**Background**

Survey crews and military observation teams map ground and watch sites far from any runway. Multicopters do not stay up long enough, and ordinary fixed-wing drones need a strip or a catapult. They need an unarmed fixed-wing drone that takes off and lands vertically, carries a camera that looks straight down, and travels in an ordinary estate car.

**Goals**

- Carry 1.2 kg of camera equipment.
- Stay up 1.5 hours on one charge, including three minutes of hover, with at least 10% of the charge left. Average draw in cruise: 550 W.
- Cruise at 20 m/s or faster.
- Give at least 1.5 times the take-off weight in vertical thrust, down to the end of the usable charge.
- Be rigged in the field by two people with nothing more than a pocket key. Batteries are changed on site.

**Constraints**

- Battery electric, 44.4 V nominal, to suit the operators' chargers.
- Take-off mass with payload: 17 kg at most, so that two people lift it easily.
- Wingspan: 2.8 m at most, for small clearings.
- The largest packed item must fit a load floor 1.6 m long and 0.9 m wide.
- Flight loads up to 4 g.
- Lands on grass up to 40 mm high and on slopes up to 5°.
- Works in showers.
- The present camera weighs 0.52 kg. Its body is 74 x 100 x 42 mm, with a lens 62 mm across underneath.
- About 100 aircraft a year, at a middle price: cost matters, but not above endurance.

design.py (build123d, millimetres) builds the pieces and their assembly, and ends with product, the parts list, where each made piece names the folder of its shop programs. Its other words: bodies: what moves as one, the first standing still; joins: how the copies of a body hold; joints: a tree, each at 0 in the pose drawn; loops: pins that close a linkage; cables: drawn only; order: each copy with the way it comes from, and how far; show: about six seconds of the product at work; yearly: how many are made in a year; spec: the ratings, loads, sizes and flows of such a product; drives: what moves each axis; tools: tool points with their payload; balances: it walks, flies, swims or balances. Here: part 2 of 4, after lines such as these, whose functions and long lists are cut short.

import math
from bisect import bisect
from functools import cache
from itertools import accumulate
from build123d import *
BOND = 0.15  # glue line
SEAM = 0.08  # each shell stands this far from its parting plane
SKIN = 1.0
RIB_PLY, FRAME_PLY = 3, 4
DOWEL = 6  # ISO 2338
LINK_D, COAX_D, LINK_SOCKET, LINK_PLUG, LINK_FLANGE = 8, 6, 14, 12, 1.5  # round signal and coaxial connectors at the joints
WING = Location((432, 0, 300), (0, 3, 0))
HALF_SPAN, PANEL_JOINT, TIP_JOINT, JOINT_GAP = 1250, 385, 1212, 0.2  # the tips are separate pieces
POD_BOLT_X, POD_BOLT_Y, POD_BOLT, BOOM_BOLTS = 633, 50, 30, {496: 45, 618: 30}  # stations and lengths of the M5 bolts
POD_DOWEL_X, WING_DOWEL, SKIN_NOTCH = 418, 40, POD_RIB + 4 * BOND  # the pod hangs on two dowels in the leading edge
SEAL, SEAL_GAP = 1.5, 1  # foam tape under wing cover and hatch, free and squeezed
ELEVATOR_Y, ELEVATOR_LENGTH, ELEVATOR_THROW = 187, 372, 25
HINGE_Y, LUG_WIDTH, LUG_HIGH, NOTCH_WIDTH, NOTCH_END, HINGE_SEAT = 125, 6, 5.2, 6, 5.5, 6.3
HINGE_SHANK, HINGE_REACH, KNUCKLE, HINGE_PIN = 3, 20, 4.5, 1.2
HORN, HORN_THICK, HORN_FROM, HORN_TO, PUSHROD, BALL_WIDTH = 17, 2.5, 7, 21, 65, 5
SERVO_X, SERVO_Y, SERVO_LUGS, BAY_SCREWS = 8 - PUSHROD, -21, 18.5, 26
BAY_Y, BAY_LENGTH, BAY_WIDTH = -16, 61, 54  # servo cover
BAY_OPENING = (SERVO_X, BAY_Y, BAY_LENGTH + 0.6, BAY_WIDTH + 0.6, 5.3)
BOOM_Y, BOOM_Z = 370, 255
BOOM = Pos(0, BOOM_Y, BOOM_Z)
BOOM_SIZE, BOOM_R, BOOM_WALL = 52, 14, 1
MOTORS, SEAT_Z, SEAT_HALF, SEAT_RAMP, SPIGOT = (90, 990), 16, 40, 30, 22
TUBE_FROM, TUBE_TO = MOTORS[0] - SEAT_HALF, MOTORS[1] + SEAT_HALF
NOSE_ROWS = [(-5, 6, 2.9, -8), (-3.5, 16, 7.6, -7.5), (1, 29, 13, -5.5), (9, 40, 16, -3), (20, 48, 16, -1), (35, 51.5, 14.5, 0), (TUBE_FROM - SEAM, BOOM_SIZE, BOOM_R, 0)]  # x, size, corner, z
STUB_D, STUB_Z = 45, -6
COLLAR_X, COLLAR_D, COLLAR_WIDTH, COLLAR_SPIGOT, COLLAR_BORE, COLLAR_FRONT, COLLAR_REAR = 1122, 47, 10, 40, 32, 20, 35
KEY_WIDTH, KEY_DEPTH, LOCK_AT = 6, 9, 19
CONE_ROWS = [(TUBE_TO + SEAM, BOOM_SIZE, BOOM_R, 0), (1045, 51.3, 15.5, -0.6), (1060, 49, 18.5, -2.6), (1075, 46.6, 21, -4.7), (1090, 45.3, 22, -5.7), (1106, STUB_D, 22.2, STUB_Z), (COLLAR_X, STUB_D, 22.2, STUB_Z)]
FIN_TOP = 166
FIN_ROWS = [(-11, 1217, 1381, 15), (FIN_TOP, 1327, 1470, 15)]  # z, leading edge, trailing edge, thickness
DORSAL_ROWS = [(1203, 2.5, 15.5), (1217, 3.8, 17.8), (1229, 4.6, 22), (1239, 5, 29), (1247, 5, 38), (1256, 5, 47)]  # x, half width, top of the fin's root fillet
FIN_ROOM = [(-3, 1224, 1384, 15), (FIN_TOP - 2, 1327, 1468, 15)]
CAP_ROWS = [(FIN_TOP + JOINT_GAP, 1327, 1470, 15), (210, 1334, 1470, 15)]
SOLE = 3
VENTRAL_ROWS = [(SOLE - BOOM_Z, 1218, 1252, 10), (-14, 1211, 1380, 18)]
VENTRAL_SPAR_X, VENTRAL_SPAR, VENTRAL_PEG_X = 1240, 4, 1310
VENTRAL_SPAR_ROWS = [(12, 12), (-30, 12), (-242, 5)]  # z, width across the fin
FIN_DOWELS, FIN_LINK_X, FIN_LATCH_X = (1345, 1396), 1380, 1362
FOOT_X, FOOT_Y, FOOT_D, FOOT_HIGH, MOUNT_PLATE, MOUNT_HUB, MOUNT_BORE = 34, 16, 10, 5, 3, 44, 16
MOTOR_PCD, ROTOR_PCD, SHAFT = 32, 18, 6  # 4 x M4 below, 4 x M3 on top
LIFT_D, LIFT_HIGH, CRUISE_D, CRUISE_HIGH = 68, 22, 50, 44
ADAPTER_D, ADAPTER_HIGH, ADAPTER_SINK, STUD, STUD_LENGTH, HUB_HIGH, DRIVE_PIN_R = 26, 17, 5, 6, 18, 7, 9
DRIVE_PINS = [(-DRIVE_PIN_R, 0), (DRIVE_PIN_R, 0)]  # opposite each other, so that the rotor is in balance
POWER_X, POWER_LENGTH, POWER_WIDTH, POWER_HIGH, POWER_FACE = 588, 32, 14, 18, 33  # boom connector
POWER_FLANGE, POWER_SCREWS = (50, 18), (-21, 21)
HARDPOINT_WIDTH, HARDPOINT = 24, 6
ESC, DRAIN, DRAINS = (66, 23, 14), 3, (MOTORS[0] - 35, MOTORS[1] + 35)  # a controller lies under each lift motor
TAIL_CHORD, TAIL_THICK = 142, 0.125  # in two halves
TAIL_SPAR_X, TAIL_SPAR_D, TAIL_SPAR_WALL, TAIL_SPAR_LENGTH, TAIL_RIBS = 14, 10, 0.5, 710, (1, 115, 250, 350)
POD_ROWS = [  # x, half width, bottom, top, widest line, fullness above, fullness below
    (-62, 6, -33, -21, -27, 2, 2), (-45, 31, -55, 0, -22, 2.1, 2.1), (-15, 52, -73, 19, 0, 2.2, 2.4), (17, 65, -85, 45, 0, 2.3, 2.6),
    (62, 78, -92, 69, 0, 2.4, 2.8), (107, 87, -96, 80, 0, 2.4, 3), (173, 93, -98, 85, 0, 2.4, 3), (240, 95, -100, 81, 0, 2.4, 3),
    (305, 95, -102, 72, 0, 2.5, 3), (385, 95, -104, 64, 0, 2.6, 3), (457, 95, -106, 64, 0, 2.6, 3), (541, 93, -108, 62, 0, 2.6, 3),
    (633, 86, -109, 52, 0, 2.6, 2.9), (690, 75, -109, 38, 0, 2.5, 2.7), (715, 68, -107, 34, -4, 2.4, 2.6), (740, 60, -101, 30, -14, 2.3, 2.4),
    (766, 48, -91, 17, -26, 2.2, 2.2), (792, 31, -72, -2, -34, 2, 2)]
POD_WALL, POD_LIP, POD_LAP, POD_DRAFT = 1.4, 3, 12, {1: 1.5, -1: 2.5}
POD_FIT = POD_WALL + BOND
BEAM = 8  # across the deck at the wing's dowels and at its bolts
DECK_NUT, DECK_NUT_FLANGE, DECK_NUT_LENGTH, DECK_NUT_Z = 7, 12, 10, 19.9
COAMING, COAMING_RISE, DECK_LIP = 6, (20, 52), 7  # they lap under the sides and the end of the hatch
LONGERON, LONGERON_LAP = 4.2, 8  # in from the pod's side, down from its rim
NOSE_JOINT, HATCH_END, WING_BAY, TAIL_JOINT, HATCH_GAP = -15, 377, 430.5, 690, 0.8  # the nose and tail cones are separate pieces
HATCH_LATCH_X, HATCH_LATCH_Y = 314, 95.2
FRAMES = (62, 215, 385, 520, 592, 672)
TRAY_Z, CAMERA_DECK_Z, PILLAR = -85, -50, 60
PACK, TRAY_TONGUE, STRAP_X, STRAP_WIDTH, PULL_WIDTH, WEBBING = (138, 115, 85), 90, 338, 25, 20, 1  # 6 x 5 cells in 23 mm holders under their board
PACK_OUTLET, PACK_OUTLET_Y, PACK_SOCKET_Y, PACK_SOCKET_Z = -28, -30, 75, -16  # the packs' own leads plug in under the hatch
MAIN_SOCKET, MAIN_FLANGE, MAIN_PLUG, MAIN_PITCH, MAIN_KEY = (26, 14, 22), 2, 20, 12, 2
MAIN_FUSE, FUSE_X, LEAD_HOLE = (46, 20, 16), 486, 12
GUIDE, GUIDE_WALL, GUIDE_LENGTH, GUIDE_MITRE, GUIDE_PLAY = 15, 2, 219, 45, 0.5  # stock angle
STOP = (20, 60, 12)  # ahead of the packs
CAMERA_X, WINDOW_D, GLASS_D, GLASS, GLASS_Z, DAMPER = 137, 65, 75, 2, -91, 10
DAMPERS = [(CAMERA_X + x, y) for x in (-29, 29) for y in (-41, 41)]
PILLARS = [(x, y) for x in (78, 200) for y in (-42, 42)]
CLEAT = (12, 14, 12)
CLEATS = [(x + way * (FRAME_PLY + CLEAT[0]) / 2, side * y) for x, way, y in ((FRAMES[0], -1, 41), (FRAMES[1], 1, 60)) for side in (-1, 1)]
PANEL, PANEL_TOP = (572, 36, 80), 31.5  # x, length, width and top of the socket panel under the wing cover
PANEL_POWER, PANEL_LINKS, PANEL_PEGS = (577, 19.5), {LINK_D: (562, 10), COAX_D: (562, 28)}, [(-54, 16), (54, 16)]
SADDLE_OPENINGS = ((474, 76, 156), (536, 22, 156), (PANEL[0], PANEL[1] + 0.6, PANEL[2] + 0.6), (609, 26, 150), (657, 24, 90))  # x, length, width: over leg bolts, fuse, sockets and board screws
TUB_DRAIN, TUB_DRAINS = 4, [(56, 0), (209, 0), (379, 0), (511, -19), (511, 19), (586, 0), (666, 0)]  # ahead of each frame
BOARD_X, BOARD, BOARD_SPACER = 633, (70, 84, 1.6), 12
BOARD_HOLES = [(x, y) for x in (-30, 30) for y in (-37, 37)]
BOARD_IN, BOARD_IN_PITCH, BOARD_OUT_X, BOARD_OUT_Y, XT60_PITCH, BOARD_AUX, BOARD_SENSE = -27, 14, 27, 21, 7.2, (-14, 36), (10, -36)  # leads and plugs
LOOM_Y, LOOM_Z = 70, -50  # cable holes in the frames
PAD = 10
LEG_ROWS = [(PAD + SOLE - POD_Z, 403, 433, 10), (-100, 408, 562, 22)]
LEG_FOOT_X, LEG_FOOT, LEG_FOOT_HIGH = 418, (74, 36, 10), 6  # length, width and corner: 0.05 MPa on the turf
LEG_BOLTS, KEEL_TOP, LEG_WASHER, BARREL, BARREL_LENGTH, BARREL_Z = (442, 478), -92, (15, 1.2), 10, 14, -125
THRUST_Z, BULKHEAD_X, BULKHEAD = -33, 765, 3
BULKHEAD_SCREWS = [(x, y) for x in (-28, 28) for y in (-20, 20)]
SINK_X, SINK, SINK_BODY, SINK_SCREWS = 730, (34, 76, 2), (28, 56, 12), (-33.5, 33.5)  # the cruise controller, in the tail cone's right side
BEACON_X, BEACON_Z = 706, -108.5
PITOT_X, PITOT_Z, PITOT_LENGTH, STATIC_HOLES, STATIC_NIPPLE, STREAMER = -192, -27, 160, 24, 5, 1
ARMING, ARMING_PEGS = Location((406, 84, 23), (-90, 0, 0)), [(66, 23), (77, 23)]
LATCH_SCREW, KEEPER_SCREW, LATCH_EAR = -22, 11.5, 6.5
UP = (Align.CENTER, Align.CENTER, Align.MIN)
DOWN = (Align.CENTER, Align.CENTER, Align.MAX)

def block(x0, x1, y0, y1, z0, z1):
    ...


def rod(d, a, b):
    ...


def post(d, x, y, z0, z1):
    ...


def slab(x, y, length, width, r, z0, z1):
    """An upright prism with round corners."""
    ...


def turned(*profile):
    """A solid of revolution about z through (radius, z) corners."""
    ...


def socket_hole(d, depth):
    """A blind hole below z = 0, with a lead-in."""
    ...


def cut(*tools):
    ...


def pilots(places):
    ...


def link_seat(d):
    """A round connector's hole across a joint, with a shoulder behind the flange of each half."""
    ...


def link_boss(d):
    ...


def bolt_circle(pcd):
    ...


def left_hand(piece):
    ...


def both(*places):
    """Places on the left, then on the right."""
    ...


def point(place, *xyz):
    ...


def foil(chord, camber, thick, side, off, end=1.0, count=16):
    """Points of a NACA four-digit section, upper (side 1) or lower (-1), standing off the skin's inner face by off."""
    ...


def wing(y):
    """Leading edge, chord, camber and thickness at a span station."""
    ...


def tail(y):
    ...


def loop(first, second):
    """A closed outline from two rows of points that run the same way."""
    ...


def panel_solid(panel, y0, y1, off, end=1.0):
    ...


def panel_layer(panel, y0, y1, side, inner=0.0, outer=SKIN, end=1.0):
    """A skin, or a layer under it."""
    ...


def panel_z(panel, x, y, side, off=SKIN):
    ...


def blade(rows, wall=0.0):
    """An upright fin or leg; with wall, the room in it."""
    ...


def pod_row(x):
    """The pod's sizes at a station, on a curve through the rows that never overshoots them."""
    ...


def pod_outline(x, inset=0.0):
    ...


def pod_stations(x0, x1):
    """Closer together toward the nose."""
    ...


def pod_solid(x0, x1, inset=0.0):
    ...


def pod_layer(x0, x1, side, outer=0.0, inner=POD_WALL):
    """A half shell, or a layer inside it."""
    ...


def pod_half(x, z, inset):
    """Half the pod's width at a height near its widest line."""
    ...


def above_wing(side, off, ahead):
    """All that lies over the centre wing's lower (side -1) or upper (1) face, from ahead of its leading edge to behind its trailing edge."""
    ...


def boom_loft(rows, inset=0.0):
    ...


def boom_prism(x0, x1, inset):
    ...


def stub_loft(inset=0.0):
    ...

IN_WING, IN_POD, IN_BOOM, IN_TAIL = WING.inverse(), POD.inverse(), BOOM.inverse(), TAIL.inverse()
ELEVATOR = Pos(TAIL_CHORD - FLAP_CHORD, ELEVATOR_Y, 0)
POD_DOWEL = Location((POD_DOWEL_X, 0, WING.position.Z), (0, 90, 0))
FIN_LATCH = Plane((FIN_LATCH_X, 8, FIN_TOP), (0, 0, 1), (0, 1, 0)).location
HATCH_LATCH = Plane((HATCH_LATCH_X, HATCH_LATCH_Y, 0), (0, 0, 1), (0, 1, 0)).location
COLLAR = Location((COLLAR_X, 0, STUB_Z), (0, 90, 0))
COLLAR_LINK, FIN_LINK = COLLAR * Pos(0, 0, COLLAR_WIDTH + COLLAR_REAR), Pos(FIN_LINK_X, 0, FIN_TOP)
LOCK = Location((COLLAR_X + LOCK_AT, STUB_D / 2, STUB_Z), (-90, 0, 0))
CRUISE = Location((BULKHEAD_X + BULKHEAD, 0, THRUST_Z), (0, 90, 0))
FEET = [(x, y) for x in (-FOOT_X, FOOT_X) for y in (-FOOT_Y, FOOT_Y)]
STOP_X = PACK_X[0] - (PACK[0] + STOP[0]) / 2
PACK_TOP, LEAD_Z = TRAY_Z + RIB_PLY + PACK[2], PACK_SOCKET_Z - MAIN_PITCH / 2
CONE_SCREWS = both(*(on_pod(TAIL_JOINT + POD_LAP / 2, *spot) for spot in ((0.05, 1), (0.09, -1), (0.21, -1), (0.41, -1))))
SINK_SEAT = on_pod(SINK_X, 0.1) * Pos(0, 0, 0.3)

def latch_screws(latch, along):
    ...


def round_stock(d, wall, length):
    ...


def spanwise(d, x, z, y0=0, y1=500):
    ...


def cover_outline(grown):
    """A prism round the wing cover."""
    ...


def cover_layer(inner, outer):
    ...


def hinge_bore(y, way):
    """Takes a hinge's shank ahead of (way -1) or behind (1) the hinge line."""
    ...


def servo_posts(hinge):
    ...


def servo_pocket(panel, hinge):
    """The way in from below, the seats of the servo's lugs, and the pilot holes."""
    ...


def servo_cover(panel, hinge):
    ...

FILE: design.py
def make_right_elevator_cover():
    return servo_cover(tail, ELEVATOR)


def make_left_elevator_cover():
    return left_hand(make_right_elevator_cover())


def make_servo():
    """Flat wing servo, 30 x 10 x 35, output along z."""
    with BuildPart() as case:
        add(slab(SERVO_X + PUSHROD, 0, 30, 10, 1.5, -38, -3))
        with BuildSketch(Plane.XZ):
            with Locations((SERVO_X + PUSHROD, SERVO_Y)):
                RectangleRounded(2 * SERVO_LUGS + 6, 8, 3)
                with GridLocations(2 * SERVO_LUGS, 0, 2, 1):
                    Circle(1.2, mode=Mode.SUBTRACT)
        extrude(amount=1, both=True)
        cut(post(5.02, 0, 0, -11, 0))
    return case.part


def make_servo_arm():
    with BuildPart() as arm:
        with BuildSketch():
            SlotCenterPoint((HORN / 2, 0), (HORN, 0), 6.5)
            with Locations((HORN, 0)):
                Circle(1, mode=Mode.SUBTRACT)
        extrude(amount=HORN_THICK / 2, both=True)
        Cylinder(2.5, 10.9, align=DOWN)
    return arm.part


def make_pushrod():
    with BuildPart() as link:
        add(rod(2.5, (10, 0, 0), (PUSHROD - 10, 0, 0)))
        for x, way in ((0, 1), (PUSHROD, -1)):
            add([post(8, x, 0, -1.4, 1.4), rod(4, (x + 3.2 * way, 0, 0), (x + 15 * way, 0, 0))])
        with Locations((0, 0), (PUSHROD, 0)):
            Sphere(2.605, mode=Mode.SUBTRACT)
    return link.part


def make_link_ball():
    with BuildPart() as ball:
        Sphere(2.6)
        Cylinder(1.8, BALL_WIDTH)
        Hole(1.05)
    return ball.part


# ---------------------------------------------------------------- booms
def seat_notch(x, grown=0.0):
    """A motor's flat seat, which ramps up to the boom's back at both ends."""
    half, z, rise = SEAT_HALF + grown, SEAT_Z - grown, 20
    run = rise * math.tan(math.radians(SEAT_RAMP))
    corners = [(x - half, z), (x + half, z), (x + half + run, z + rise), (x - half - run, z + rise)]
    return Solid.extrude(Face(Wire.make_polygon([(u, -40, v) for u, v in corners])), (0, 80, 0))


def make_boom():
    with BuildPart() as boom:
        with BuildSketch(Plane.YZ.offset(TUBE_FROM)):
            RectangleRounded(BOOM_SIZE, BOOM_SIZE, BOOM_R)
            RectangleRounded(BOOM_SIZE - 2 * BOOM_WALL, BOOM_SIZE - 2 * BOOM_WALL, BOOM_R - BOOM_WALL, mode=Mode.SUBTRACT)
        extrude(amount=TUBE_TO - TUBE_FROM)
        cut(*map(seat_notch, MOTORS), *(post(DRAIN, x, 0, -BOOM_SIZE, 0) for x in DRAINS))
        with BuildSketch():
            with Locations(*((x, 0) for x in BOOM_BOLTS)):
                Circle(2.75)
            with Locations((POWER_X, 0)):
                RectangleRounded(POWER_LENGTH + 3, POWER_WIDTH + 3, 4)
                with Locations(*((x, 0) for x in POWER_SCREWS)):
                    Circle(1.7)
        extrude(amount=BOOM_SIZE, mode=Mode.SUBTRACT)
    return boom.part


def seat_bosses(x):
    return [seat_notch(x, 2.5), *(post(9, x + u, v, SEAT_Z - 9, SEAT_Z) for u, v in FEET)]


def seat_holes(x):
    """Four M3 inserts, and the shaft down which the controller goes onto the tube's floor."""
    return [*(post(4, x + u, v, SEAT_Z - 10, SEAT_Z + 1) for u, v in FEET), slab(x, 0, ESC[0] + 8, ESC[1] + 0.6, 2, -BOOM_SIZE, SEAT_Z + 1)]


def make_boom_nose():
    x, end, fit = MOTORS[0], MOTORS[0] + SEAT_HALF + SPIGOT, BOOM_WALL + BOND
    with BuildPart() as nose:
        add([boom_loft(NOSE_ROWS), boom_prism(TUBE_FROM - 1, end, fit)])
        chamfer(nose.faces().sort_by(Axis.X)[-1].edges(), 0.5)
        cut(boom_loft(NOSE_ROWS[2:], 2) & (block(4, TUBE_FROM - 4, -40, 40, -40, 30) - seat_notch(x, 2.5)))
        cut(boom_prism(TUBE_FROM - 6, end + 1, fit + 1.3).cut(*seat_bosses(x)))
        cut(seat_notch(x), *seat_holes(x))
    return nose.part


def make_boom_cone():
    x, end, fit = MOTORS[1], MOTORS[1] - SEAT_HALF - SPIGOT, BOOM_WALL + BOND
    with BuildPart() as cone:
        add([boom_loft(CONE_ROWS), boom_prism(end, TUBE_TO + 1, fit)])
        chamfer(cone.faces().sort_by(Axis.X)[0].edges(), 0.5)
        cut(boom_loft(CONE_ROWS, 1.8) & (block(TUBE_TO + 4, COLLAR_X - COLLAR_FRONT - 1, -40, 40, -40, 30) - seat_notch(x, 2.5)))
        cut(boom_prism(end - 1, TUBE_TO + 6, fit + 1.5).cut(*seat_bosses(x)))
        cut(seat_notch(x), *seat_holes(x), COLLAR * socket_hole(COLLAR_SPIGOT + 2 * BOND, COLLAR_FRONT + 2))
    return cone.part


def make_pylon():
    """Sets the wing's incidence on the boom, and runs out behind the trailing edge."""
    top = BOOM_SIZE / 2
    with BuildPart() as pylon:
        with BuildSketch(Plane.XZ):
            Polygon((436, top), (728, top), (728, top + 1), (718, top + 2.2), (713, top + 5), (700, top + 16), (450, top + 16), (436, top + 1), align=None)
        extrude(amount=15, both=True)
        add(slab(582, 0, 291, BOOM_SIZE - 2 * BOOM_R, 10, top - 1, top + 20), mode=Mode.INTERSECT)
        cut(IN_BOOM * above_wing(-1, SKIN, 0.5))
        cut(*(post(5.5, x, 0, 0, 60) for x in BOOM_BOLTS), slab(POWER_X, 0, *(size + 2 * BOND for size in POWER_FLANGE), 4, 0, 60))
        cut(*(slab(x, 0, length, 17, 6, 0, 60) for x, length in ((470, 32), (532, 52), (662, 70))))
    return pylon.part


def hardpoint_blank():
    front, rear = BOOM_BOLTS
    with BuildPart() as plate:
        add(slab((front + rear) / 2, 0, rear - front + 20, HARDPOINT_WIDTH, 8, -HARDPOINT, 0))
        cut(slab(POWER_X, 0, POWER_LENGTH + 0.4, POWER_WIDTH + 0.4, 2, -10, 1), slab(front + 36, 0, 54, POWER_WIDTH, 5, -10, 1))
    return plate.part


def make_hardpoint():
    """A nut strip for both wing bolts. It slides in along the roof of the upturned tube; the plug pilots it and the plug's screws draw it up."""
    with BuildPart() as plate:
        add(hardpoint_blank())
        with Locations(*((x, 0) for x in BOOM_BOLTS)):
            Hole(2.5)  # M5
        with Locations(*((POWER_X + x, 0) for x in POWER_SCREWS)):
            Hole(1.5)  # M3
    return plate.part


def mount_outline():
    with BuildSketch() as outline:
        Circle(MOUNT_HUB / 2)
        for y in (-FOOT_Y, FOOT_Y):
            SlotCenterPoint((0, 0), (FOOT_X, y), FOOT_D)
        fillet([v for v in outline.vertices() if math.hypot(v.X, v.Y) < MOUNT_HUB / 2 + 1], 3.5)
    return outline.sketch


def make_motor_mount():
    with BuildPart() as mount:
        extrude(mount_outline(), amount=-MOUNT_PLATE)
        with Locations(*FEET):
            Cylinder(FOOT_D / 2, MOUNT_PLATE + FOOT_HIGH, align=DOWN)
            Hole(1.7)
        with Locations(*bolt_circle(MOTOR_PCD)):
            Hole(2.25)
        Hole(MOUNT_BORE / 2)
    return mount.part


def make_prop_adapter():
    top = ADAPTER_HIGH + STUD_LENGTH
    with BuildPart() as adapter:
        with BuildSketch(Plane.XZ):
            Polygon((0, 0), (ADAPTER_D / 2, 0), (ADAPTER_D / 2, ADAPTER_HIGH - 0.5), (ADAPTER_D / 2 - 0.5, ADAPTER_HIGH), (STUD / 2, ADAPTER_HIGH),
                    (STUD / 2, top - 0.8), (STUD / 2 - 0.8, top), (0, top), align=None)
        revolve(axis=Axis.Z)
        cut(post(SHAFT + 0.05, 0, 0, 0, 4))  # centres on the motor's shaft
        with Locations(*((x, y, ADAPTER_HIGH) for x, y in bolt_circle(ROTOR_PCD))):
            CounterBoreHole(1.7, 3, ADAPTER_SINK)
        cut(*(post(3, x, y, -1, ADAPTER_HIGH + 1) for x, y in DRIVE_PINS))
    return adapter.part


def make_collar():
    """Bonded into the boom; the fin slides on the rear spigot, is clocked by the two slots and locked by a screw."""
    s, c, end = COLLAR_SPIGOT / 2, COLLAR_D / 2, COLLAR_WIDTH + COLLAR_REAR
    with BuildPart() as collar:
        with BuildSketch(Plane.XZ):
            Polygon((COLLAR_BORE / 2, -COLLAR_FRONT), (s - 0.8, -COLLAR_FRONT), (s, 0.8 - COLLAR_FRONT), (s, 0), (c - 0.5, 0), (c, 0.5), (c, COLLAR_WIDTH - 0.5),
                    (c - 0.5, COLLAR_WIDTH), (s, COLLAR_WIDTH), (s, end - 0.8), (s - 0.8, end), (COLLAR_BORE / 2, end), align=None)
        revolve(axis=Axis.Z)
        cut(block(-c, c, -KEY_WIDTH / 2, KEY_WIDTH / 2, end - KEY_DEPTH, end + 1), rod(3, (0, -c, LOCK_AT), (0, c, LOCK_AT)))  # M3 in both walls
    return collar.part


# ---------------------------------------------------------------- tail
def latch_pad(x0, x1):
    return FIN_LATCH * slab((x0 + x1) / 2, 0, x1 - x0, 19, 2, -1.3, 0)


def ventral_spar(grown=0.0):
    half = [(width / 2 + grown, z) for z, width in VENTRAL_SPAR_ROWS]
    with BuildPart() as spar:
        with BuildSketch(Plane.YZ.offset(VENTRAL_SPAR_X)):
            Polygon(*((-y, z) for y, z in half), *half[::-1], align=None)
        extrude(amount=VENTRAL_SPAR / 2 + grown, both=True)
    return spar.part


@cache
def make_right_fin():
    mouth = COLLAR * Pos(0, 0, COLLAR_WIDTH) * Rot(180, 0, 0)
    web = COLLAR_X + COLLAR_WIDTH + COLLAR_REAR + JOINT_GAP
    screws = latch_screws(FIN_LATCH, LATCH_SCREW)
    with BuildPart() as fin:
        for x, half, top in DORSAL_ROWS:
            with BuildSketch(Plane((x, 0, 10), (0, 0, -1), (1, 0, 0))):
                Ellipse(top - 10, half)
        loft()
        add(blade(FIN_ROWS))
        add([stub_loft(), latch_pad(-27, -1)])
        spar = Solid.extrude(Face(Wire.make_polygon([(1305, -10, 14), (1306.2, -10, 14), (1397, -10, FIN_TOP), (1395.8, -10, FIN_TOP)])), (0, 20, 0))
        sleeve = slab(VENTRAL_SPAR_X, 0, VENTRAL_SPAR + 5, 17, 2, -40, VENTRAL_SPAR_ROWS[0][0] + 3)
        former = block(VENTRAL_SPAR_X - 1, VENTRAL_SPAR_X + 1, -30, 30, -40, 20).cut(*(rod(8, (web, y, STUB_Z), (VENTRAL_PEG_X, y, STUB_Z)) for y in (-13.5, 13.5)))
        bosses = [spar, sleeve, FIN_LINK * link_boss(LINK_D), *(post(DOWEL + 3, x, 0, FIN_TOP - 14, FIN_TOP) for x in FIN_DOWELS), *(p * post(6, 0, 0, -9.5, 0) for p in screws)]
        cut(blade(FIN_ROOM, SKIN).cut(*bosses))
        cut((stub_loft(1.4) & block(web + 2, 1365, -40, 40, -40, 40)).cut(sleeve, former, COLLAR_LINK * link_boss(LINK_D)))
        keys = [block(web - KEY_DEPTH + 0.5, web, 0.15 - KEY_WIDTH / 2, KEY_WIDTH / 2 - 0.15, STUB_Z + z - 3, STUB_Z + z + 3) for z in (-COLLAR_BORE / 2 - 3.2, COLLAR_BORE / 2 + 3.2)]
        cut((mouth * socket_hole(COLLAR_SPIGOT + 0.3, COLLAR_REAR + JOINT_GAP)).cut(*keys))
        cut(COLLAR_LINK * link_seat(LINK_D), LOCK * post(3.3, 0, 0, -5, 1))
        cut(ventral_spar(BOND), post(6 + 2 * BOND, VENTRAL_PEG_X, 0, -40, -12))
        cut(FIN_LINK * link_seat(LINK_D), *(Pos(x, 0, FIN_TOP) * socket_hole(DOWEL + 2 * BOND, 12) for x in FIN_DOWELS), *pilots(screws))
    return fin.part


def make_left_fin():
    return left_hand(make_right_fin())


def make_ventral_fin():
    web = VENTRAL_SPAR / 2 + 1.4
    with BuildPart() as fin:
        add(blade(VENTRAL_ROWS))
        cut((blade(VENTRAL_ROWS, SKIN) & block(1200, 1400, -20, 20, VENTRAL_ROWS[0][0] + 25, -31)).cut(block(VENTRAL_SPAR_X - web, VENTRAL_SPAR_X + web, -20, 20, -BOOM_Z, 0)))
        cut(stub_loft(-BOND))
        add(post(6, VENTRAL_PEG_X, 0, -28, -16))
        cut(ventral_spar(BOND), slab(1227, 0, 14, 6, 2.5, -35, 0), slab(1274, 0, 54, 10, 3, -35, 0))  # spar, ways out for the powder
    return fin.part


def make_ventral_spar():
    """Stands across the fin and tapers with it down to the foot; it yields at 210 N sideways on the sole."""
    return ventral_spar()


def make_tail_spar():
    return round_stock(TAIL_SPAR_D, TAIL_SPAR_WALL, TAIL_SPAR_LENGTH)


def make_socket_disc():
    with BuildPart() as disc:
        Cylinder(COLLAR_BORE / 2 - BOND, FRAME_PLY, align=DOWN)
        Hole(LINK_D / 2 + BOND)
    return disc.part


def make_sole():
    with BuildPart() as sole:
        with BuildSketch():
            SlotOverall(28, 9)
        extrude(amount=SOLE)
    return sole.part


def make_front_sole():
    with BuildPart() as pad:
        add(slab(0, 0, *LEG_FOOT, 0, SOLE))
    return pad.part


@cache
def make_right_tailplane():
    """Half of the tailplane, whose end turns down to the fin."""
    fin, back = IN_TAIL * BOOM, ELEVATOR.position.X - HINGE_SEAT
    seam = FIN_TOP + JOINT_GAP
    screws = [fin * p for p in latch_screws(FIN_LATCH, KEEPER_SCREW)]
    with BuildPart() as plane:
        add(fin * blade(CAP_ROWS))
        cut(panel_layer(tail, BOOM_Y - 20, BOOM_Y + 20, 1, SKIN - 0.2, 25))
        add([panel_solid(tail, SEAM, BOOM_Y + 1, SKIN), fin * latch_pad(1, 15)])
        cut(block(back, 200, -1, 400, -40, 40))
        ribs = [block(-5, 200, y - 1, y + 0.5, -20, 20) - Pos(0, y, 0) * Rot(90, 0, 0) * slab(55, 0, 54, 9, 4, -5, 5) for y in TAIL_RIBS]
        ledge = panel_layer(tail, ELEVATOR_Y - 60, ELEVATOR_Y + 30, -1, -1.4, 0.5, 0.9) & ELEVATOR * slab(SERVO_X, BAY_Y, BAY_LENGTH + 4, BAY_WIDTH + 6, 6, -20, 0)
        bosses = [fin * post(DOWEL + 3, x, 0, seam, seam + 14.5) for x in FIN_DOWELS] + [fin * FIN_LINK * link_boss(LINK_D)] + [p * post(6, 0, 0, -9.5, 0) for p in screws]
        lugs = [ELEVATOR * block(-HINGE_REACH, 0, y - LUG_WIDTH / 2, y + LUG_WIDTH / 2, -20, 20) for y in (-HINGE_Y, HINGE_Y)]
        cut(panel_solid(tail, -1, BOOM_Y - 1, 0, (back - 2) / TAIL_CHORD).cut(*ribs, *lugs, ledge, *servo_posts(ELEVATOR)))
        cut((fin * (blade(CAP_ROWS, SKIN) & block(1338, 1425, -20, 20, seam + 2, seam + 29))).cut(*bosses))
        cut(*(ELEVATOR * hinge_bore(y, -1) for y in (-HINGE_Y, HINGE_Y)))
        cut(panel_layer(tail, ELEVATOR_Y - 60, ELEVATOR_Y + 30, -1, -BOND, 3, 0.9) & ELEVATOR * slab(*BAY_OPENING, -20, 0))
        cut(*servo_pocket(tail, ELEVATOR), spanwise(TAIL_SPAR_D + 2 * BOND, TAIL_SPAR_X, 0, -1, TAIL_SPAR_LENGTH / 2 + 1), *pilots(screws))
        cut(fin * FIN_LINK * link_seat(LINK_D), *(fin * Location((x, 0, seam), (180, 0, 0)) * socket_hole(DOWEL + 0.3, 13) for x in FIN_DOWELS))
    return plane.part


def make_left_tailplane():
    return left_hand(make_right_tailplane())


# ---------------------------------------------------------------- pod
def latch_holes(along):
    return [p * post(6, 0, 0, -8, 0) for p in both(*latch_screws(HATCH_LATCH, along))]


def make_tub():
    with BuildPart() as tub:
        add(pod_layer(NOSE_JOINT, TAIL_JOINT, -1))
        cut(post(WINDOW_D, CAMERA_X, 0, -120, -60), *(post(6, x, 0, -120, -60) for x in LEG_BOLTS), *latch_holes(LATCH_SCREW))
        cut(*(post(TUB_DRAIN, x, y, -120, -60) for x, y in TUB_DRAINS))
    return tub.part


def make_hatch():
    with BuildPart() as hatch:
        add(pod_layer(NOSE_JOINT + HATCH_GAP / 2, HATCH_END - HATCH_GAP, 1))
        cut(*latch_holes(KEEPER_SCREW))
    return hatch.part


def make_hatch_tongue():
    """Hooks under the nose cone's rim."""
    with BuildPart() as tongue:
        add([pod_layer(NOSE_JOINT + 2, NOSE_JOINT + 26, 1, POD_FIT, POD_LIP + 1), pod_layer(NOSE_JOINT - 7, NOSE_JOINT + 14, 1, POD_LIP + 0.25, POD_LIP + 2)])
        add(block(-40, 40, -12, 12, -10, 60), mode=Mode.INTERSECT)
    return tongue.part


def backer(z0, z1, half, along):
    """A plate inside the shell, whose two bosses come through it to seat the latch."""
    here = Pos(-HATCH_LATCH_X, 0, 0)
    ring = Face(pod_outline(HATCH_LATCH_X, POD_WALL + 0.1))
    screws = [here * p for p in latch_screws(HATCH_LATCH, along)]
    with BuildPart() as plate:
        extrude(here * ring, amount=half, both=True)
        add(block(-half, half, HATCH_LATCH_Y - 8.5, 100, z0, z1), mode=Mode.INTERSECT)
        add([p * post(5.4, 0, 0, -6, -1) for p in screws])
        cut(*pilots(screws))
    return plate.part


def make_latch_backer():
    return backer(-30, -LONGERON_LAP - 0.5, 16, LATCH_SCREW)


def make_keeper_backer():
    return backer(COAMING + 1, 19, 13, KEEPER_SCREW)


@cache
def make_right_coaming():
    """Bonded inside the tub's rim, on top of the frames: it holds the hatch sideways and keeps rain out of the seam. It runs out toward the nose, where the hatch swings."""
    face, (x0, x1) = POD_WALL + HATCH_GAP / 2, COAMING_RISE
    back = face + POD_WALL
    corners = [(POD_FIT, -LONGERON_LAP), (POD_FIT, -0.3), (face, 0), (face, COAMING - 1.5), (face + 0.5, COAMING), (back, COAMING), (back, -LONGERON_LAP)]  # inset, z
    with BuildPart() as coaming:
        add(Solid.make_loft([Wire.make_polygon([(x, pod_half(x, z, inset), z) for inset, z in corners]) for x in pod_stations(x0, HATCH_END - DECK_LIP - 0.5)]))
        with BuildSketch(Plane.XZ):
            Polygon((x0 - 1, 1), (x1, COAMING + 0.2), (x0 - 1, 2 * COAMING), align=None)
        extrude(amount=-100, mode=Mode.SUBTRACT)
    return coaming.part


def make_left_coaming():
    return left_hand(make_right_coaming())


def make_nose_cone():
    tip = POD_ROWS[0][0]
    with BuildPart() as cone:
        add(pod_solid(tip, NOSE_JOINT - BOND))
        cut(pod_solid(tip + 14, NOSE_JOINT + 1, POD_LIP))
        add(pod_layer(NOSE_JOINT - 3, NOSE_JOINT + POD_LAP, -1, POD_FIT + BOND, POD_LIP + 0.4) & block(-40, 20, -80, 80, -100, -3))
        cut(rod(6 + 2 * BOND, (tip - 1, 0, PITOT_Z), (tip + 20, 0, PITOT_Z)))
        cut(*(Location((tip, y, -55), (0, 90, 0)) * slab(0, 0, 5, 16, 2.4, 0, 40) for y in (-11, 11)))  # cooling air comes in under the nose
    return cone.part


def make_deck():
    """The pod's back, with the wing's saddle, and a lip under the end of the hatch."""
    x0, x1, sides = HATCH_END, TAIL_JOINT, (-POD_BOLT_Y, POD_BOLT_Y)
    with BuildPart() as deck:
        add(pod_layer(x0, x1, 1))
        beams = [block(WING_BAY - BEAM - 1, WING_BAY + 5, -100, 100, 35, 80), block(POD_BOLT_X - BEAM / 2, POD_BOLT_X + BEAM / 2, -100, 100, 8, 35)]
        beams += [post(DECK_NUT_FLANGE + 8, POD_BOLT_X, y, 8, 35) for y in sides]
        add((IN_POD * above_wing(-1, SKIN + 2, 0.5)).fuse(*beams) & pod_solid(x0 + 20, x1, POD_WALL / 2))
        cut(IN_POD * above_wing(-1, SKIN, 0.5))
        a, b = FRAMES[2], FRAMES[5]  # a longeron on each side laps into the tub
        lap = (pod_solid(a, b, POD_FIT) & block(a + 5, b - 5, -100, 100, -LONGERON_LAP, 2)) + (pod_solid(a, b, POD_WALL / 2) & block(a + 5, b - 5, -100, 100, SEAM, 5))
        add(lap - pod_solid(a, b, LONGERON))
        lip = POD_WALL + SEAL_GAP
        add(pod_layer(x0 + JOINT_GAP, x0 + 5, 1, POD_WALL / 2, lip + POD_WALL / 2))
        add(pod_layer(x0 - DECK_LIP, x0 + 4, 1, lip, lip + POD_WALL))
        cut(*(slab(x, 0, length, width, 8, 20, 60) for x, length, width in SADDLE_OPENINGS))
        r, mouth = DOWEL / 2 + BOND, WING_BAY - POD_DOWEL_X
        cut(*(IN_POD * Pos(0, y, 0) * POD_DOWEL * turned((0, 0), (r, 0), (r, mouth - 1.2), (r + 1, mouth - 0.2), (r + 1, mouth + 5), (0, mouth + 5)) for y in sides))
        cut(*(post(d, POD_BOLT_X, y, 0, top) for y in sides for d, top in ((DECK_NUT, 40), (DECK_NUT_FLANGE + 0.6, DECK_NUT_Z))))  # flanged inserts, from below
        cut(ARMING * slab(0, 0, MAIN_SOCKET[0] + 1, MAIN_SOCKET[1] + 1, 2, 0, 20))
    return deck.part


def make_cone_ring():
    """Bonded into tub and deck behind the tail frame; the tail cone slides over its taper and is screwed to eight M3 inserts."""
    x0, x1 = TAIL_JOINT - POD_LAP, TAIL_JOINT + POD_LAP
    with BuildPart() as ring:
        add(pod_solid(x0, x1, POD_FIT) & block(600, 800, -100, 100, -120, 27))
        cut(pod_solid(x0 - 1, x1 + 1, LONGERON) & block(600, 800, -100, 100, -120, 25))
        add([p * post(9, 0, 0, -10, -POD_LIP + 0.5) for p in CONE_SCREWS])
        cut(post(24, BEACON_X, 0, BEACON_Z - 5, BEACON_Z + 10), *(p * post(4, 0, 0, -11, 1) for p in CONE_SCREWS))
    return ring.part


def make_tail_cone():
    """A stressed shell that carries the cruise motor and its controller. It comes off aft and bares the power board."""
    end = POD_ROWS[-1][0]
    with BuildPart() as cone:
        add(pod_solid(TAIL_JOINT + JOINT_GAP, end))
        bosses = [CRUISE * post(9, x, y, 0, 30) for x, y in BULKHEAD_SCREWS] + [post(16, BEACON_X, 0, BEACON_Z - 5, BEACON_Z + 7)]
        cut(pod_solid(TAIL_JOINT - 1, end - 2, POD_WALL).cut(*bosses), *(p * post(3.2, 0, 0, -3, 1) for p in CONE_SCREWS))
        add(SINK_SEAT * slab(0, 0, SINK[0] + 1, SINK[1] + 1, 5, -9, 0))
        cut(SINK_SEAT * slab(0, 0, SINK_BODY[0] + 0.6, SINK_BODY[1] + 0.6, 2, -15, 1), *(SINK_SEAT * post(4, 0, y, -7.5, 1) for y in SINK_SCREWS))
        add(post(22, BEACON_X, 0, BEACON_Z, BEACON_Z + 2.5))
        cut(IN_POD * above_wing(-1, SKIN + JOINT_GAP, 0.5), CRUISE * post(CRUISE_D + 6, 0, 0, -1, 40))
        cut(*(CRUISE * post(4, x, y, -1, 7.5) for x, y in BULKHEAD_SCREWS), post(10 + 2 * BOND, BEACON_X, 0, BEACON_Z - 1, BEACON_Z + 10), post(23, BEACON_X, 0, BEACON_Z - 5, BEACON_Z))
    return cone.part


def make_bulkhead():
    with BuildPart() as plate:
        with BuildSketch():
            RectangleRounded(66, 50, 5)
        extrude(amount=-BULKHEAD)
        with Locations(*BULKHEAD_SCREWS):
            Hole(1.7)
        with Locations(*bolt_circle(MOTOR_PCD)):
            Hole(2.25)
        with Locations((-22, 0), (0, 0), (22, 0)):
            Hole(7)  # leads and cooling air
    return plate.part


def frame(k, top, windows, loom=False):
    """A plywood frame cut off at height top, with windows (half width, bottom, top)."""
    x = FRAMES[k]
    smaller = x - FRAME_PLY / 2 if k < 2 else x + FRAME_PLY / 2 if k > 3 else x
    with BuildPart() as piece:
        with BuildSketch(Plane.YZ):
            add(Face(Plane.YZ.offset(smaller).to_local_coords(pod_outline(smaller, POD_FIT))))
            with Locations((0, top)):
                Rectangle(300, 100, align=(Align.CENTER, Align.MIN), mode=Mode.SUBTRACT)
            for half, z0, z1 in windows:
                with Locations((0, (z0 + z1) / 2)):
                    Rectangle(2 * half, z1 - z0, mode=Mode.SUBTRACT)
            if loom:
                with Locations((-LOOM_Y, LOOM_Z), (LOOM_Y, LOOM_Z)):
                    SlotOverall(28, 12, rotation=90, mode=Mode.SUBTRACT)
            if k == 2:
                with Locations((-PACK_SOCKET_Y, PACK_SOCKET_Z), (PACK_SOCKET_Y, PACK_SOCKET_Z)):
                    RectangleRounded(MAIN_SOCKET[1] + 2 * BOND, MAIN_SOCKET[0] + 2 * BOND, 2, mode=Mode.SUBTRACT)  # battery sockets
                with Locations(*ARMING_PEGS):
                    Circle(2 + BOND, mode=Mode.SUBTRACT)
            if k == 4:
                with Locations(*PANEL_PEGS):
                    Circle(2 + BOND, mode=Mode.SUBTRACT)
            if k in (3, 4):
                with Locations((-PACK_SOCKET_Y, LEAD_Z), (PACK_SOCKET_Y, LEAD_Z)):
                    Circle(LEAD_HOLE / 2, mode=Mode.SUBTRACT)  # main leads
                with Locations(*((side * (pod_row(smaller)[0] - LONGERON + 9.5), 49.5 - LONGERON_LAP) for side in (-1, 1))):
                    Rectangle(20, 100, mode=Mode.SUBTRACT)  # clears the longerons
        extrude(amount=FRAME_PLY / 2, both=True)
    return piece.part

def saddle_z(x):
    """The underside of the deck's saddle."""
    local = x + FRAME_PLY / 2 - WING.position.X
    return point(IN_POD * WING, local, 0, panel_z(wing, local, 0, -1, SKIN + 2 + BOND)).Z


GUIDE_X, GUIDE_Y, GUIDE_Z = FRAMES[4] - FRAME_PLY / 2 - GUIDE_LENGTH, PACK[1] / 2 + GUIDE_PLAY + GUIDE_WALL, PACK_TOP + GUIDE_PLAY + GUIDE_WALL
PACK_WINDOWS = [(PACK[1] / 2 + BOND, TRAY_Z, 0), (PACK[1] / 2 + 1, TRAY_Z + RIB_PLY - 0.5, 0), (GUIDE_Y + BOND, GUIDE_Z - GUIDE - BOND, GUIDE_Z + BOND)]


def make_nose_frame():
    return frame(0, -LONGERON_LAP, [(50, CAMERA_DECK_Z, 10), (28, -78, CAMERA_DECK_Z - 10)])


def make_camera_frame():
    return frame(1, -LONGERON_LAP, [(TRAY_TONGUE / 2, TRAY_Z, 0), (66, CAMERA_DECK_Z, 10)])


def make_hatch_frame():
    return frame(2, 80, [*PACK_WINDOWS, (45, -20, 44)], loom=True)


def make_wing_frame():
    return frame(3, saddle_z(FRAMES[3]), [*PACK_WINDOWS, (45, -20, 19)], loom=True)


def make_stop_frame():
    return frame(4, saddle_z(FRAMES[4]), [(TRAY_TONGUE / 2, TRAY_Z, 22.5)], loom=True)


def make_tail_frame():
    """A hand reaches the power board through its window."""
    return frame(5, saddle_z(FRAMES[5]), [(TRAY_TONGUE / 2, TRAY_Z, TRAY_Z + RIB_PLY + 0.2), (22, TRAY_Z - 13, TRAY_Z - 6), (45, TRAY_Z + 15, 17)])


def make_battery_tray():
    shoulders = FRAMES[1] + FRAME_PLY / 2, FRAMES[4] - FRAME_PLY / 2
    with BuildPart() as tray:
        with BuildSketch():
            for a, b, width in ((*shoulders, PACK[1]), (FRAMES[1] - 6, FRAMES[5] + 4, TRAY_TONGUE - 2 * BOND)):
                with Locations(((a + b) / 2, 0)):
                    Rectangle(b - a, width)
            with Locations(*((x, y) for x in (255, 345, 555) for y in (-28, 28))):
                RectangleRounded(44, 30, 8, mode=Mode.SUBTRACT)
        extrude(amount=RIB_PLY)
        with Locations(*((x, 0) for x in LEG_BOLTS)):
            Hole(LEG_WASHER[0] / 2 + 0.5)
        with Locations((STOP_X, 0)):
            Hole(2.75)
        with Locations(*((BOARD_X + x, y) for x, y in BOARD_HOLES)):
            Hole(1.7)
    return tray.part


def make_battery_stop():
    """Set against the packs in its slot."""
    with BuildPart() as stop:
        add(slab(0, 0, *STOP[:2], 3, 0, STOP[2]))
        with BuildSketch():
            SlotOverall(9.5, 5.5)
            with Locations((0, -18), (0, 18)):
                RectangleRounded(14, 18, 2)
        extrude(amount=STOP[2], mode=Mode.SUBTRACT)
    return stop.part


def make_pack_guide():
    """A smooth angle along each upper corner of the packs, which slide under it with play. Its mitred end leads them in."""
    slope = math.tan(math.radians(GUIDE_MITRE))
    with BuildPart() as guide:
        with BuildSketch(Plane.YZ):
            Rectangle(GUIDE, GUIDE_WALL, align=Align.MIN)
            Rectangle(GUIDE_WALL, GUIDE, align=Align.MIN)
        extrude(amount=GUIDE_LENGTH)
        split(bisect_by=Plane((0, 0, 0), z_dir=(1, -slope, -slope)))
    return guide.part


def frame_pegs(k, spots):
    return [rod(4, (FRAMES[k] - FRAME_PLY / 2, y, z), (FRAMES[k] + FRAME_PLY / 2, y, z)) for y, z in spots]


def make_arming_bracket():
    """Holds the isolating socket on the hatch frame, behind a window in the deck."""
    face, (x, y, z) = FRAMES[2] + FRAME_PLY / 2, ARMING.position
    with BuildPart() as bracket:
        add([block(face, x + 17, y - 12, y - MAIN_FLANGE, z - 10, z + 10), block(face, face + 4, y - 24, y - MAIN_FLANGE, z - 10, z + 10), *frame_pegs(2, ARMING_PEGS)])
        cut(ARMING * slab(0, 0, MAIN_SOCKET[0] + 2 * BOND, MAIN_SOCKET[1] + 2 * BOND, 2, -30, 0))
    return bracket.part


def make_fuse_bracket():
    """Its collar locates it in the wing frame and bushes the lead."""
    (length, width, high), y = MAIN_FUSE, PACK_SOCKET_Y
    face, floor = FRAMES[3] - FRAME_PLY / 2, LEAD_Z - high / 2
    with BuildPart() as bracket:
        add([block(FUSE_X - length / 2, face, y - width / 2 - 2, y + width / 2 + 2, floor - 2, floor + high), rod(LEAD_HOLE - 2 * BOND, (face, y, LEAD_Z), (face + FRAME_PLY, y, LEAD_Z))])
        cut(block(0, face - 3, y - width / 2 - BOND, y + width / 2 + BOND, floor, 0), block(0, face - 3, 0, 100, floor + 6, 0), rod(8, (FUSE_X, y, LEAD_Z), (face + 10, y, LEAD_Z)))
    return bracket.part


def make_socket_panel():
    """Stands on the stop frame and reaches up through the saddle with the sockets for the wing."""
    x, length, width = PANEL
    face, under = FRAMES[4] - FRAME_PLY / 2, saddle_z(FRAMES[4])
    with BuildPart() as panel:
        add([slab(x, 0, length, width, 8, under - 1, PANEL_TOP), block(x - length / 2 - 3, face, -59, 59, under - 2, under), *frame_pegs(4, PANEL_PEGS)])
        for y, z in PANEL_PEGS:
            add(block(face - 2.5, face, y - 5, y + 5, z - 8, under))
            with BuildSketch(Plane.XZ.offset(-y)):
                Polygon((face, z - 8), (face, under), (x, under), align=None)
            extrude(amount=1.5, both=True)
        for side in (-1, 1):
            cut(slab(PANEL_POWER[0], side * PANEL_POWER[1], POWER_WIDTH + 2 * BOND, POWER_LENGTH + 2 * BOND, 2, 0, 40))
            cut(*(post(d + 2 * BOND, u, side * v, 0, 40) for d, (u, v) in PANEL_LINKS.items()))
    return panel.part


def insert_block(size, d):
    with BuildPart() as piece:
        Box(*size, align=DOWN)
        Hole(d / 2 + 0.5)
    return piece.part


def make_stop_anchor():
    return insert_block((24, 24, 12), 5)


def make_cleat():
    return insert_block(CLEAT, 3)


def make_camera_deck():
    """Lifts out through the hatch with camera and avionics."""
    x0, x1 = CLEATS[0][0] - CLEAT[0] / 2, CLEATS[-1][0] + CLEAT[0] / 2
    half = [(x0, 49.5), (x0 + 20, 49.5), (x1 - 20, 65.5), (x1, 65.5)]
    with BuildPart() as deck:
        with BuildSketch():
            Polygon(*((x, -y) for x, y in half), *half[::-1], align=None)
        extrude(amount=RIB_PLY)
        with Locations((CAMERA_X, 0)):
            Hole(34)
        with Locations(*DAMPERS, *PILLARS, *CLEATS):
            Hole(1.7)
    return deck.part


def make_avionics_tray():
    with BuildPart() as tray:
        add(slab(139, 0, 138, 116, 8, 0, RIB_PLY))
        with Locations(*PILLARS):
            Hole(1.7)
    return tray.part


def make_window_bezel():
    with BuildPart() as bezel:
        add(post(GLASS_D + 10, CAMERA_X, 0, -110, GLASS_Z + GLASS + 1) & pod_solid(CAMERA_X - WINDOW_D, CAMERA_X + WINDOW_D, POD_FIT))
        cut(post(WINDOW_D, CAMERA_X, 0, -110, -80), post(GLASS_D + 2, CAMERA_X, 0, GLASS_Z, -80))
    return bezel.part


def make_keel():
    """Takes the leg's load to the tub, the battery tray and, by a flange at each end, the frames."""
    (a, b), (x0, x1) = LEG_BOLTS, FRAMES[2:4]
    front, rear = x0 + FRAME_PLY / 2 + BOND, x1 - FRAME_PLY / 2 - BOND
    with BuildPart() as keel:
        add([block(front, rear, -13, 13, -120, TRAY_Z), *(block(x, x + 3, -40, 40, -120, TRAY_Z) for x in (front, rear - 3))])
        add(pod_solid(x0, x1, POD_FIT), mode=Mode.INTERSECT)
        cut(*(slab((u + v) / 2, 0, v - u, 17, 4, -120, 0) for u, v in ((front + 4, a - 11), (a + 11, b - 11), (b + 11, rear - 4))))
        with Locations(*((x, 0, TRAY_Z) for x in LEG_BOLTS)):
            CounterBoreHole(2.75, LEG_WASHER[0] / 2 + 0.25, TRAY_Z - KEEL_TOP)
    return keel.part


def make_leg():
    """Each bolt pulls on a barrel nut in a solid column: 280 N sideways on the sole gives 2 kN, and 17 MPa under the nut."""
    roof = KEEL_TOP - 20
    with BuildPart() as leg:
        add([blade(LEG_ROWS), slab(LEG_FOOT_X, 0, *LEG_FOOT, LEG_ROWS[0][0], LEG_ROWS[0][0] + LEG_FOOT_HIGH)])
        cut((blade(LEG_ROWS, 1.8) & block(380, 600, -20, 20, LEG_ROWS[0][0] + 20, roof)).cut(*(block(x - 11, x + 11, -20, 20, BARREL_Z - 12, 0) for x in LEG_BOLTS)))
        cut(pod_solid(390, 580), slab(sum(LEG_BOLTS) / 2, 0, 12, 10, 4, roof - 2, 0))
        for x in LEG_BOLTS:
            cut(post(5.5, x, 0, BARREL_Z - 9, 0), spanwise(BARREL + 0.2, x, BARREL_Z - 0.1, -BARREL_LENGTH / 2, 20))
    return leg.part


def make_power_board():
    with BuildPart() as board:
        Box(*BOARD, align=UP)
        with Locations(*BOARD_HOLES):
            Hole(1.6)
        with Locations((BOARD_IN, 0), (BOARD_OUT_X, -BOARD_OUT_Y), (BOARD_OUT_X, BOARD_OUT_Y)), GridLocations(0, BOARD_IN_PITCH, 1, 2):
            Hole(2.2)  # battery and boom leads
    return board.part


# ---------------------------------------------------------------- ground equipment
def make_pitot_cover():
    """Its slit mouth grips the tube; the streamer is sewn to its tab."""
    with BuildPart() as cover:
        add([rod(9, (-5, 0, 0), (55, 0, 0)), block(-5, 9, 0, 2, -20, -2)])
        cut(Rot(0, 90, 0) * turned((0, 0), (3.25, 0), (3.25, 47), (2.7, 49), (2.7, 53), (3.6, 55), (0, 55)), block(28, 56, -0.5, 0.5, -5, 5))
        cut(*(spanwise(1.6, x, z, -1, 3) for x in (-1.5, 4.5) for z in (-16.5, -11.5)))
    return cover.part


def make_streamer():
    with BuildPart() as streamer:
        with BuildSketch(Plane.XZ):
            Polygon((-6, -8), (-7, -30), (-2, -112), (12, -112), (8, -30), (8, -8), align=None)
        extrude(amount=STREAMER)
    return streamer.part


def make_ground_pad():
    with BuildPart() as pad:
        with BuildSketch():
            RectangleRounded(230, 210, 10)
        extrude(amount=PAD)
    return pad.part


# ---------------------------------------------------------------- bought units
def stator(d, high):
    """Base, bearing tube with its two bearings, and wound core of an outrunner."""
    with BuildPart() as part:
        add(turned((3.03, 0), (d / 2 - 5, 0), (d / 2 - 2, 3), (20, 3), (20, 6.5), (9.5, 6.5), (9.5, high - 5.1), (3.03, high - 5.1)))
        with BuildSketch(Plane.XY.offset(8)):
            Circle(d / 2 - 12)
            with PolarLocations(d / 2 - 9, 18 if d > 60 else 12):
                Rectangle(9.5, 5)
            Circle(5, mode=Mode.SUBTRACT)
        extrude(amount=high - 14)
        cut(*(post(4, x, y, 0, 6.5) for x, y in bolt_circle(MOTOR_PCD)))
    return part.part


def rotor(d, high):
    """Magnet bell and shaft."""
    r = d / 2
    with BuildPart() as part:
        add(turned((0, 0.5), (3, 0.5), (3, high - 5), (13, high - 5), (13, high - 2.5), (r - 3.5, high - 3.5), (r - 3.5, 4), (r, 4), (r, high - 3), (r - 4, high), (3, high), (3, high + 3), (0, high + 3)))
        with BuildSketch(Plane.XY.offset(high)):
            with PolarLocations((r + 9.5) / 2, 6):
                Circle((r - 20) / 2)
            with Locations(*bolt_circle(ROTOR_PCD)):
                Circle(1.5)
        extrude(amount=-5, mode=Mode.SUBTRACT)
    return part.part


def propeller(d, pitch, hand, face=1):
    """Two blades; hand 1 pulls toward +z when it turns anticlockwise. With face -1 they are turned over, and push toward -z when it turns clockwise."""
    stations = [(0.04, 16, 5.5, 0), (0.12, 22, 5, 0.6), (0.24, 37, 4, 1), (0.4, 42, 3.4, 1), (0.6, 35, 2.6, 1), (0.8, 25, 2, 1), (0.94, 15, 1.4, 1), (1, 5, 1, 1)]  # share of radius, chord, thickness, share of twist
    sections = []
    for share, chord, thick, twist in stations:
        angle = hand * twist * min(math.atan2(pitch, math.pi * d * share), pitch / 430)
        rows = [[complex(hand * (0.45 * chord - x), z) * complex(math.cos(angle), math.sin(angle)) for x, z in foil(chord, 0.03 * twist, (thick - 0.7) / chord, side, 0.25, count=6)] for side in (1, -1)]
        sections.append(loop(*([Vector(share * d / 2, face * p.real, HUB_HIGH / 2 + face * p.imag) for p in row] for row in rows)))
    with BuildPart() as prop:
        Cylinder(ADAPTER_D / 2, HUB_HIGH, align=UP)
        with PolarLocations(0, 2):
            add(Solid.make_loft(sections))
        cut(post(STUD + 0.1, 0, 0, -1, 10), *(post(3.1, x, y, -1, 4) for x, y in DRIVE_PINS))
    return prop.part


def case(length, width, high, r=2):
    with BuildPart() as unit:
        with BuildSketch():
            RectangleRounded(length, width, r)
        extrude(amount=high)
    return unit.part


def make_esc():
    with BuildPart() as esc:
        add(slab(0, 0, *ESC[:2], 2, 0, ESC[2]))
        with Locations((0, 0, ESC[2])), GridLocations(0, 4, 1, 5):
            Box(ESC[0] - 12, 2, 5, mode=Mode.SUBTRACT)
    return esc.part


def make_cruise_controller():
    """Its finned plate stands in the air stream: 0.01 m2 at 90 W/m2K shed the 16 W of cruise with a rise of 18 K."""
    length, width, thick = SINK
    with BuildPart() as esc:
        add([slab(0, 0, *SINK_BODY[:2], 2, -SINK_BODY[2], 0), slab(0, 0, length, width, 4.5, 0, thick)])
        with Locations((0, 0, thick)), GridLocations(0, 4.5, 1, 13):
            Box(length, 1.2, 8, align=UP)
        with Locations(*((0, y, thick) for y in SINK_SCREWS)):
            Hole(1.7)
    return esc.part


def make_pitot_tube():
    """The middle bore takes the total pressure; four side holes feed the ring round it and the second nipple. Its collar seats inside the nose cone."""
    collar, end = PITOT_LENGTH - 16, PITOT_LENGTH - 6
    with BuildPart() as probe:
        add(turned((0, 0), (2, 0), (3, 3), (3, collar), (7.5, collar), (7.5, end), (0, end)))
        add([post(3, 0, y, end, PITOT_LENGTH) for y in (0, STATIC_NIPPLE)])
        cut(turned((1.4, STATIC_HOLES - 2), (2.2, STATIC_HOLES - 2), (2.2, collar + 3), (6.3, collar + 3), (6.3, end - 3), (1.4, end - 3)))
        cut(post(1.8, 0, 0, -1, PITOT_LENGTH), post(1.8, 0, STATIC_NIPPLE, end - 4, PITOT_LENGTH))
        cut(*(Rot(0, 0, a) * rod(1, (1.8, 0, STATIC_HOLES), (4, 0, STATIC_HOLES)) for a in (45, 135, 225, 315)))
    return probe.part


def make_data_radio():
    with BuildPart() as unit:
        add([slab(0, 0, 56, 28, 2, 0, 12), *(rod(6.35, (28, y, 6), (36, y, 6)) for y in (-7, 7))])  # two SMA jacks
    return unit.part


def make_autopilot():
    with BuildPart() as unit:
        add([slab(0, 0, 80, 44, 3, 0, 16), slab(0, 0, 38, 38, 4, 16, 31)])
        with Locations((0, 0, 16)), GridLocations(60, 13, 2, 3):
            Box(5, 10, 8, mode=Mode.SUBTRACT)
    return unit.part


def radio(length, width, high):
    with BuildPart() as unit:
        add([slab(0, 0, length, width, 2, 0, high), post(5, 6 - length / 2, 0, high, high + 34)])
    return unit.part


def make_camera():
    with BuildPart() as camera:
        add([slab(0, 0, 74, 100, 5, 0, 42), turned((0, 0), (31, 0), (31, -12), (29, -13), (29, -46), (22, -46), (20, -43), (0, -44))])
        cut(*(post(3, x - CAMERA_X, y, 0, 7) for x, y in DAMPERS))
    return camera.part


def make_battery():
    with BuildPart() as pack:
        Box(*PACK, align=UP)
        fillet(pack.edges().filter_by(Axis.Z), 8)
        add(block(PACK_OUTLET, PACK_OUTLET + 20, PACK_OUTLET_Y - 12, PACK_OUTLET_Y + 12, PACK[2], PACK[2] + 12))  # grips the leads
    return pack.part


def main_nose():
    """Keyed by two cut corners at the minus pole; the plus pole lies toward +x."""
    length, width = MAIN_SOCKET[0] - 3, MAIN_SOCKET[1] - 3
    corner = block(-MAIN_KEY, MAIN_KEY, -MAIN_KEY, MAIN_KEY, -13, 1)
    return slab(0, 0, length, width, 1, -12, 0).cut(*(Location((-length / 2, y, 0), (0, 0, 45)) * corner for y in (-width / 2, width / 2)))


def make_battery_plug():
    with BuildPart() as plug:
        add([main_nose(), slab(0, 0, *MAIN_SOCKET[:2], 2, 0, MAIN_PLUG)])
        chamfer(plug.faces().sort_by(Axis.Z)[0].edges(), 0.6)
    return plug.part


def make_strap():
    high = PACK[2] + RIB_PLY
    with BuildPart() as strap:
        with BuildSketch(Plane.YZ):
            RectangleRounded(PACK[1] + 3, high + 3, 1.5)
            with Locations((0, high / 2)):  # over the pull strap
                RectangleRounded(PULL_WIDTH + 4, 2 * WEBBING + 3, 0.9)
                Rectangle(PULL_WIDTH + 1, 2 * WEBBING, mode=Mode.SUBTRACT)
            Rectangle(PACK[1], high, mode=Mode.SUBTRACT)
        extrude(amount=STRAP_WIDTH / 2, both=True)
    return strap.part


def make_pull_strap():
    """Stuck over the back and top of the rear pack; its tail lies on the front pack and ends in a finger loop under the hatch."""
    back, front, top = PACK[0] / 2, -1.5 * PACK[0] - 16, PACK[2] + WEBBING
    with BuildPart() as strap:
        with BuildSketch(Plane.XZ):
            Polygon((front, top), (front, PACK[2]), (back, PACK[2]), (back, 25), (back + WEBBING, 25), (back + WEBBING, top), align=None)
            with Locations((front - 10, top - 12)):
                SlotOverall(48, 24)
                SlotOverall(48 - 2 * WEBBING, 24 - 2 * WEBBING, mode=Mode.SUBTRACT)
        extrude(amount=PULL_WIDTH / 2, both=True)
    return strap.part


def make_hatch_seal():
    face, x = POD_WALL + SEAL_GAP, HATCH_END - DECK_LIP + 0.5
    with BuildPart() as seal:
        add(pod_layer(x, x + 5, 1, face - SEAL, face))
    return seal.part


def make_cover_seal():
    with BuildPart() as seal:
        add(cover_layer(-BOND - SEAL_GAP, SEAL - BOND - SEAL_GAP) & (cover_outline(-0.7) - cover_outline(-3.7)))
    return seal.part


def make_barrel_nut():
    with BuildPart() as nut:
        add(spanwise(BARREL, 0, 0, -BARREL_LENGTH / 2, BARREL_LENGTH / 2))
        chamfer(nut.edges().filter_by(GeomType.CIRCLE), 0.5)
        cut(post(5, 0, 0, -BARREL, BARREL), block(-0.6, 0.6, BARREL_LENGTH / 2 - 1.5, BARREL_LENGTH, -BARREL, BARREL))  # M5, and the slot that turns it into line
    return nut.part


def make_deck_insert():
    return round_unit((2.5, -1), (DECK_NUT_FLANGE / 2, -1), (DECK_NUT_FLANGE / 2, 0), (DECK_NUT / 2, 0), (DECK_NUT / 2, DECK_NUT_LENGTH), (2.5, DECK_NUT_LENGTH))


def make_panel_socket():
    length, width, deep = MAIN_SOCKET
    with BuildPart() as socket:
        add([slab(0, 0, length, width, 2, -deep, 0), slab(0, 0, length + 4, width + 4, 3, -MAIN_FLANGE, 0)])
        cut(main_nose())
    return socket.part


def make_arming_plug():
    with BuildPart() as plug:
        add(make_battery_plug())
        cut(spanwise(5, 0, MAIN_PLUG - 5, -10, 10))
    return plug.part


def make_wing_plug():
    with BuildPart() as plug:
        add([slab(0, 0, POWER_LENGTH, POWER_WIDTH, 2, -POWER_HIGH, -JOINT_GAP), slab(0, 0, POWER_LENGTH - 6, POWER_WIDTH - 6, 2, -1, 8)])
        chamfer(plug.faces().sort_by(Axis.Z)[-1].edges(), 1)
    return plug.part


def make_boom_plug():
    """Its flange is screwed down on the boom's roof. The leads leave its underside, and go into the tube ahead of it."""
    roof = BOOM_SIZE / 2 - POWER_FACE
    with BuildPart() as plug:
        add([make_wing_plug(), slab(0, 0, *POWER_FLANGE, 4, roof, roof + LINK_FLANGE)])
        cut(*(post(3.6, x, 0, roof - 1, 0) for x in POWER_SCREWS))
    return plug.part


def make_boom_socket():
    with BuildPart() as socket:
        add(slab(0, 0, POWER_LENGTH, POWER_WIDTH, 2, 0, POWER_HIGH))
        cut(slab(0, 0, POWER_LENGTH - 5.8, POWER_WIDTH - 5.8, 2, -1, 8.5))
        chamfer(socket.faces().sort_by(Axis.Z)[0].inner_wires()[0].edges(), 0.6)
    return socket.part


def make_wing_socket():
    with BuildPart() as socket:
        add(slab(0, 0, POWER_LENGTH + 4, POWER_WIDTH + 4, 4, 0, LINK_FLANGE) - slab(0, 0, POWER_LENGTH - 2, POWER_WIDTH - 2, 2, -1, 3))
        add(make_boom_socket())
    return socket.part


def link_plug(d):
    r, nose, flange, back = d / 2, d / 2 - 1.5, d / 2 + LINK_FLANGE, JOINT_GAP + LINK_FLANGE
    with BuildPart() as plug:
        add(turned((0, -7), (nose - 0.6, -7), (nose, -6.4), (nose, JOINT_GAP), (flange, JOINT_GAP), (flange, back), (r, back), (r, LINK_PLUG), (0, LINK_PLUG)))
        if d == LINK_D:
            cut(block(1.8, 3, -3, 3, -8, 0))  # keying flat
    return plug.part


def link_socket(d):
    with BuildPart() as socket:
        Cylinder(d / 2, LINK_SOCKET, align=DOWN)
        Cylinder(d / 2 + LINK_FLANGE, LINK_FLANGE, align=DOWN)
        cut(socket_hole(d - 2.8, 7.5))
        if d == LINK_D:
            add(block(1.9, 3, -2, 2, -8, -1.5))  # key
    return socket.part
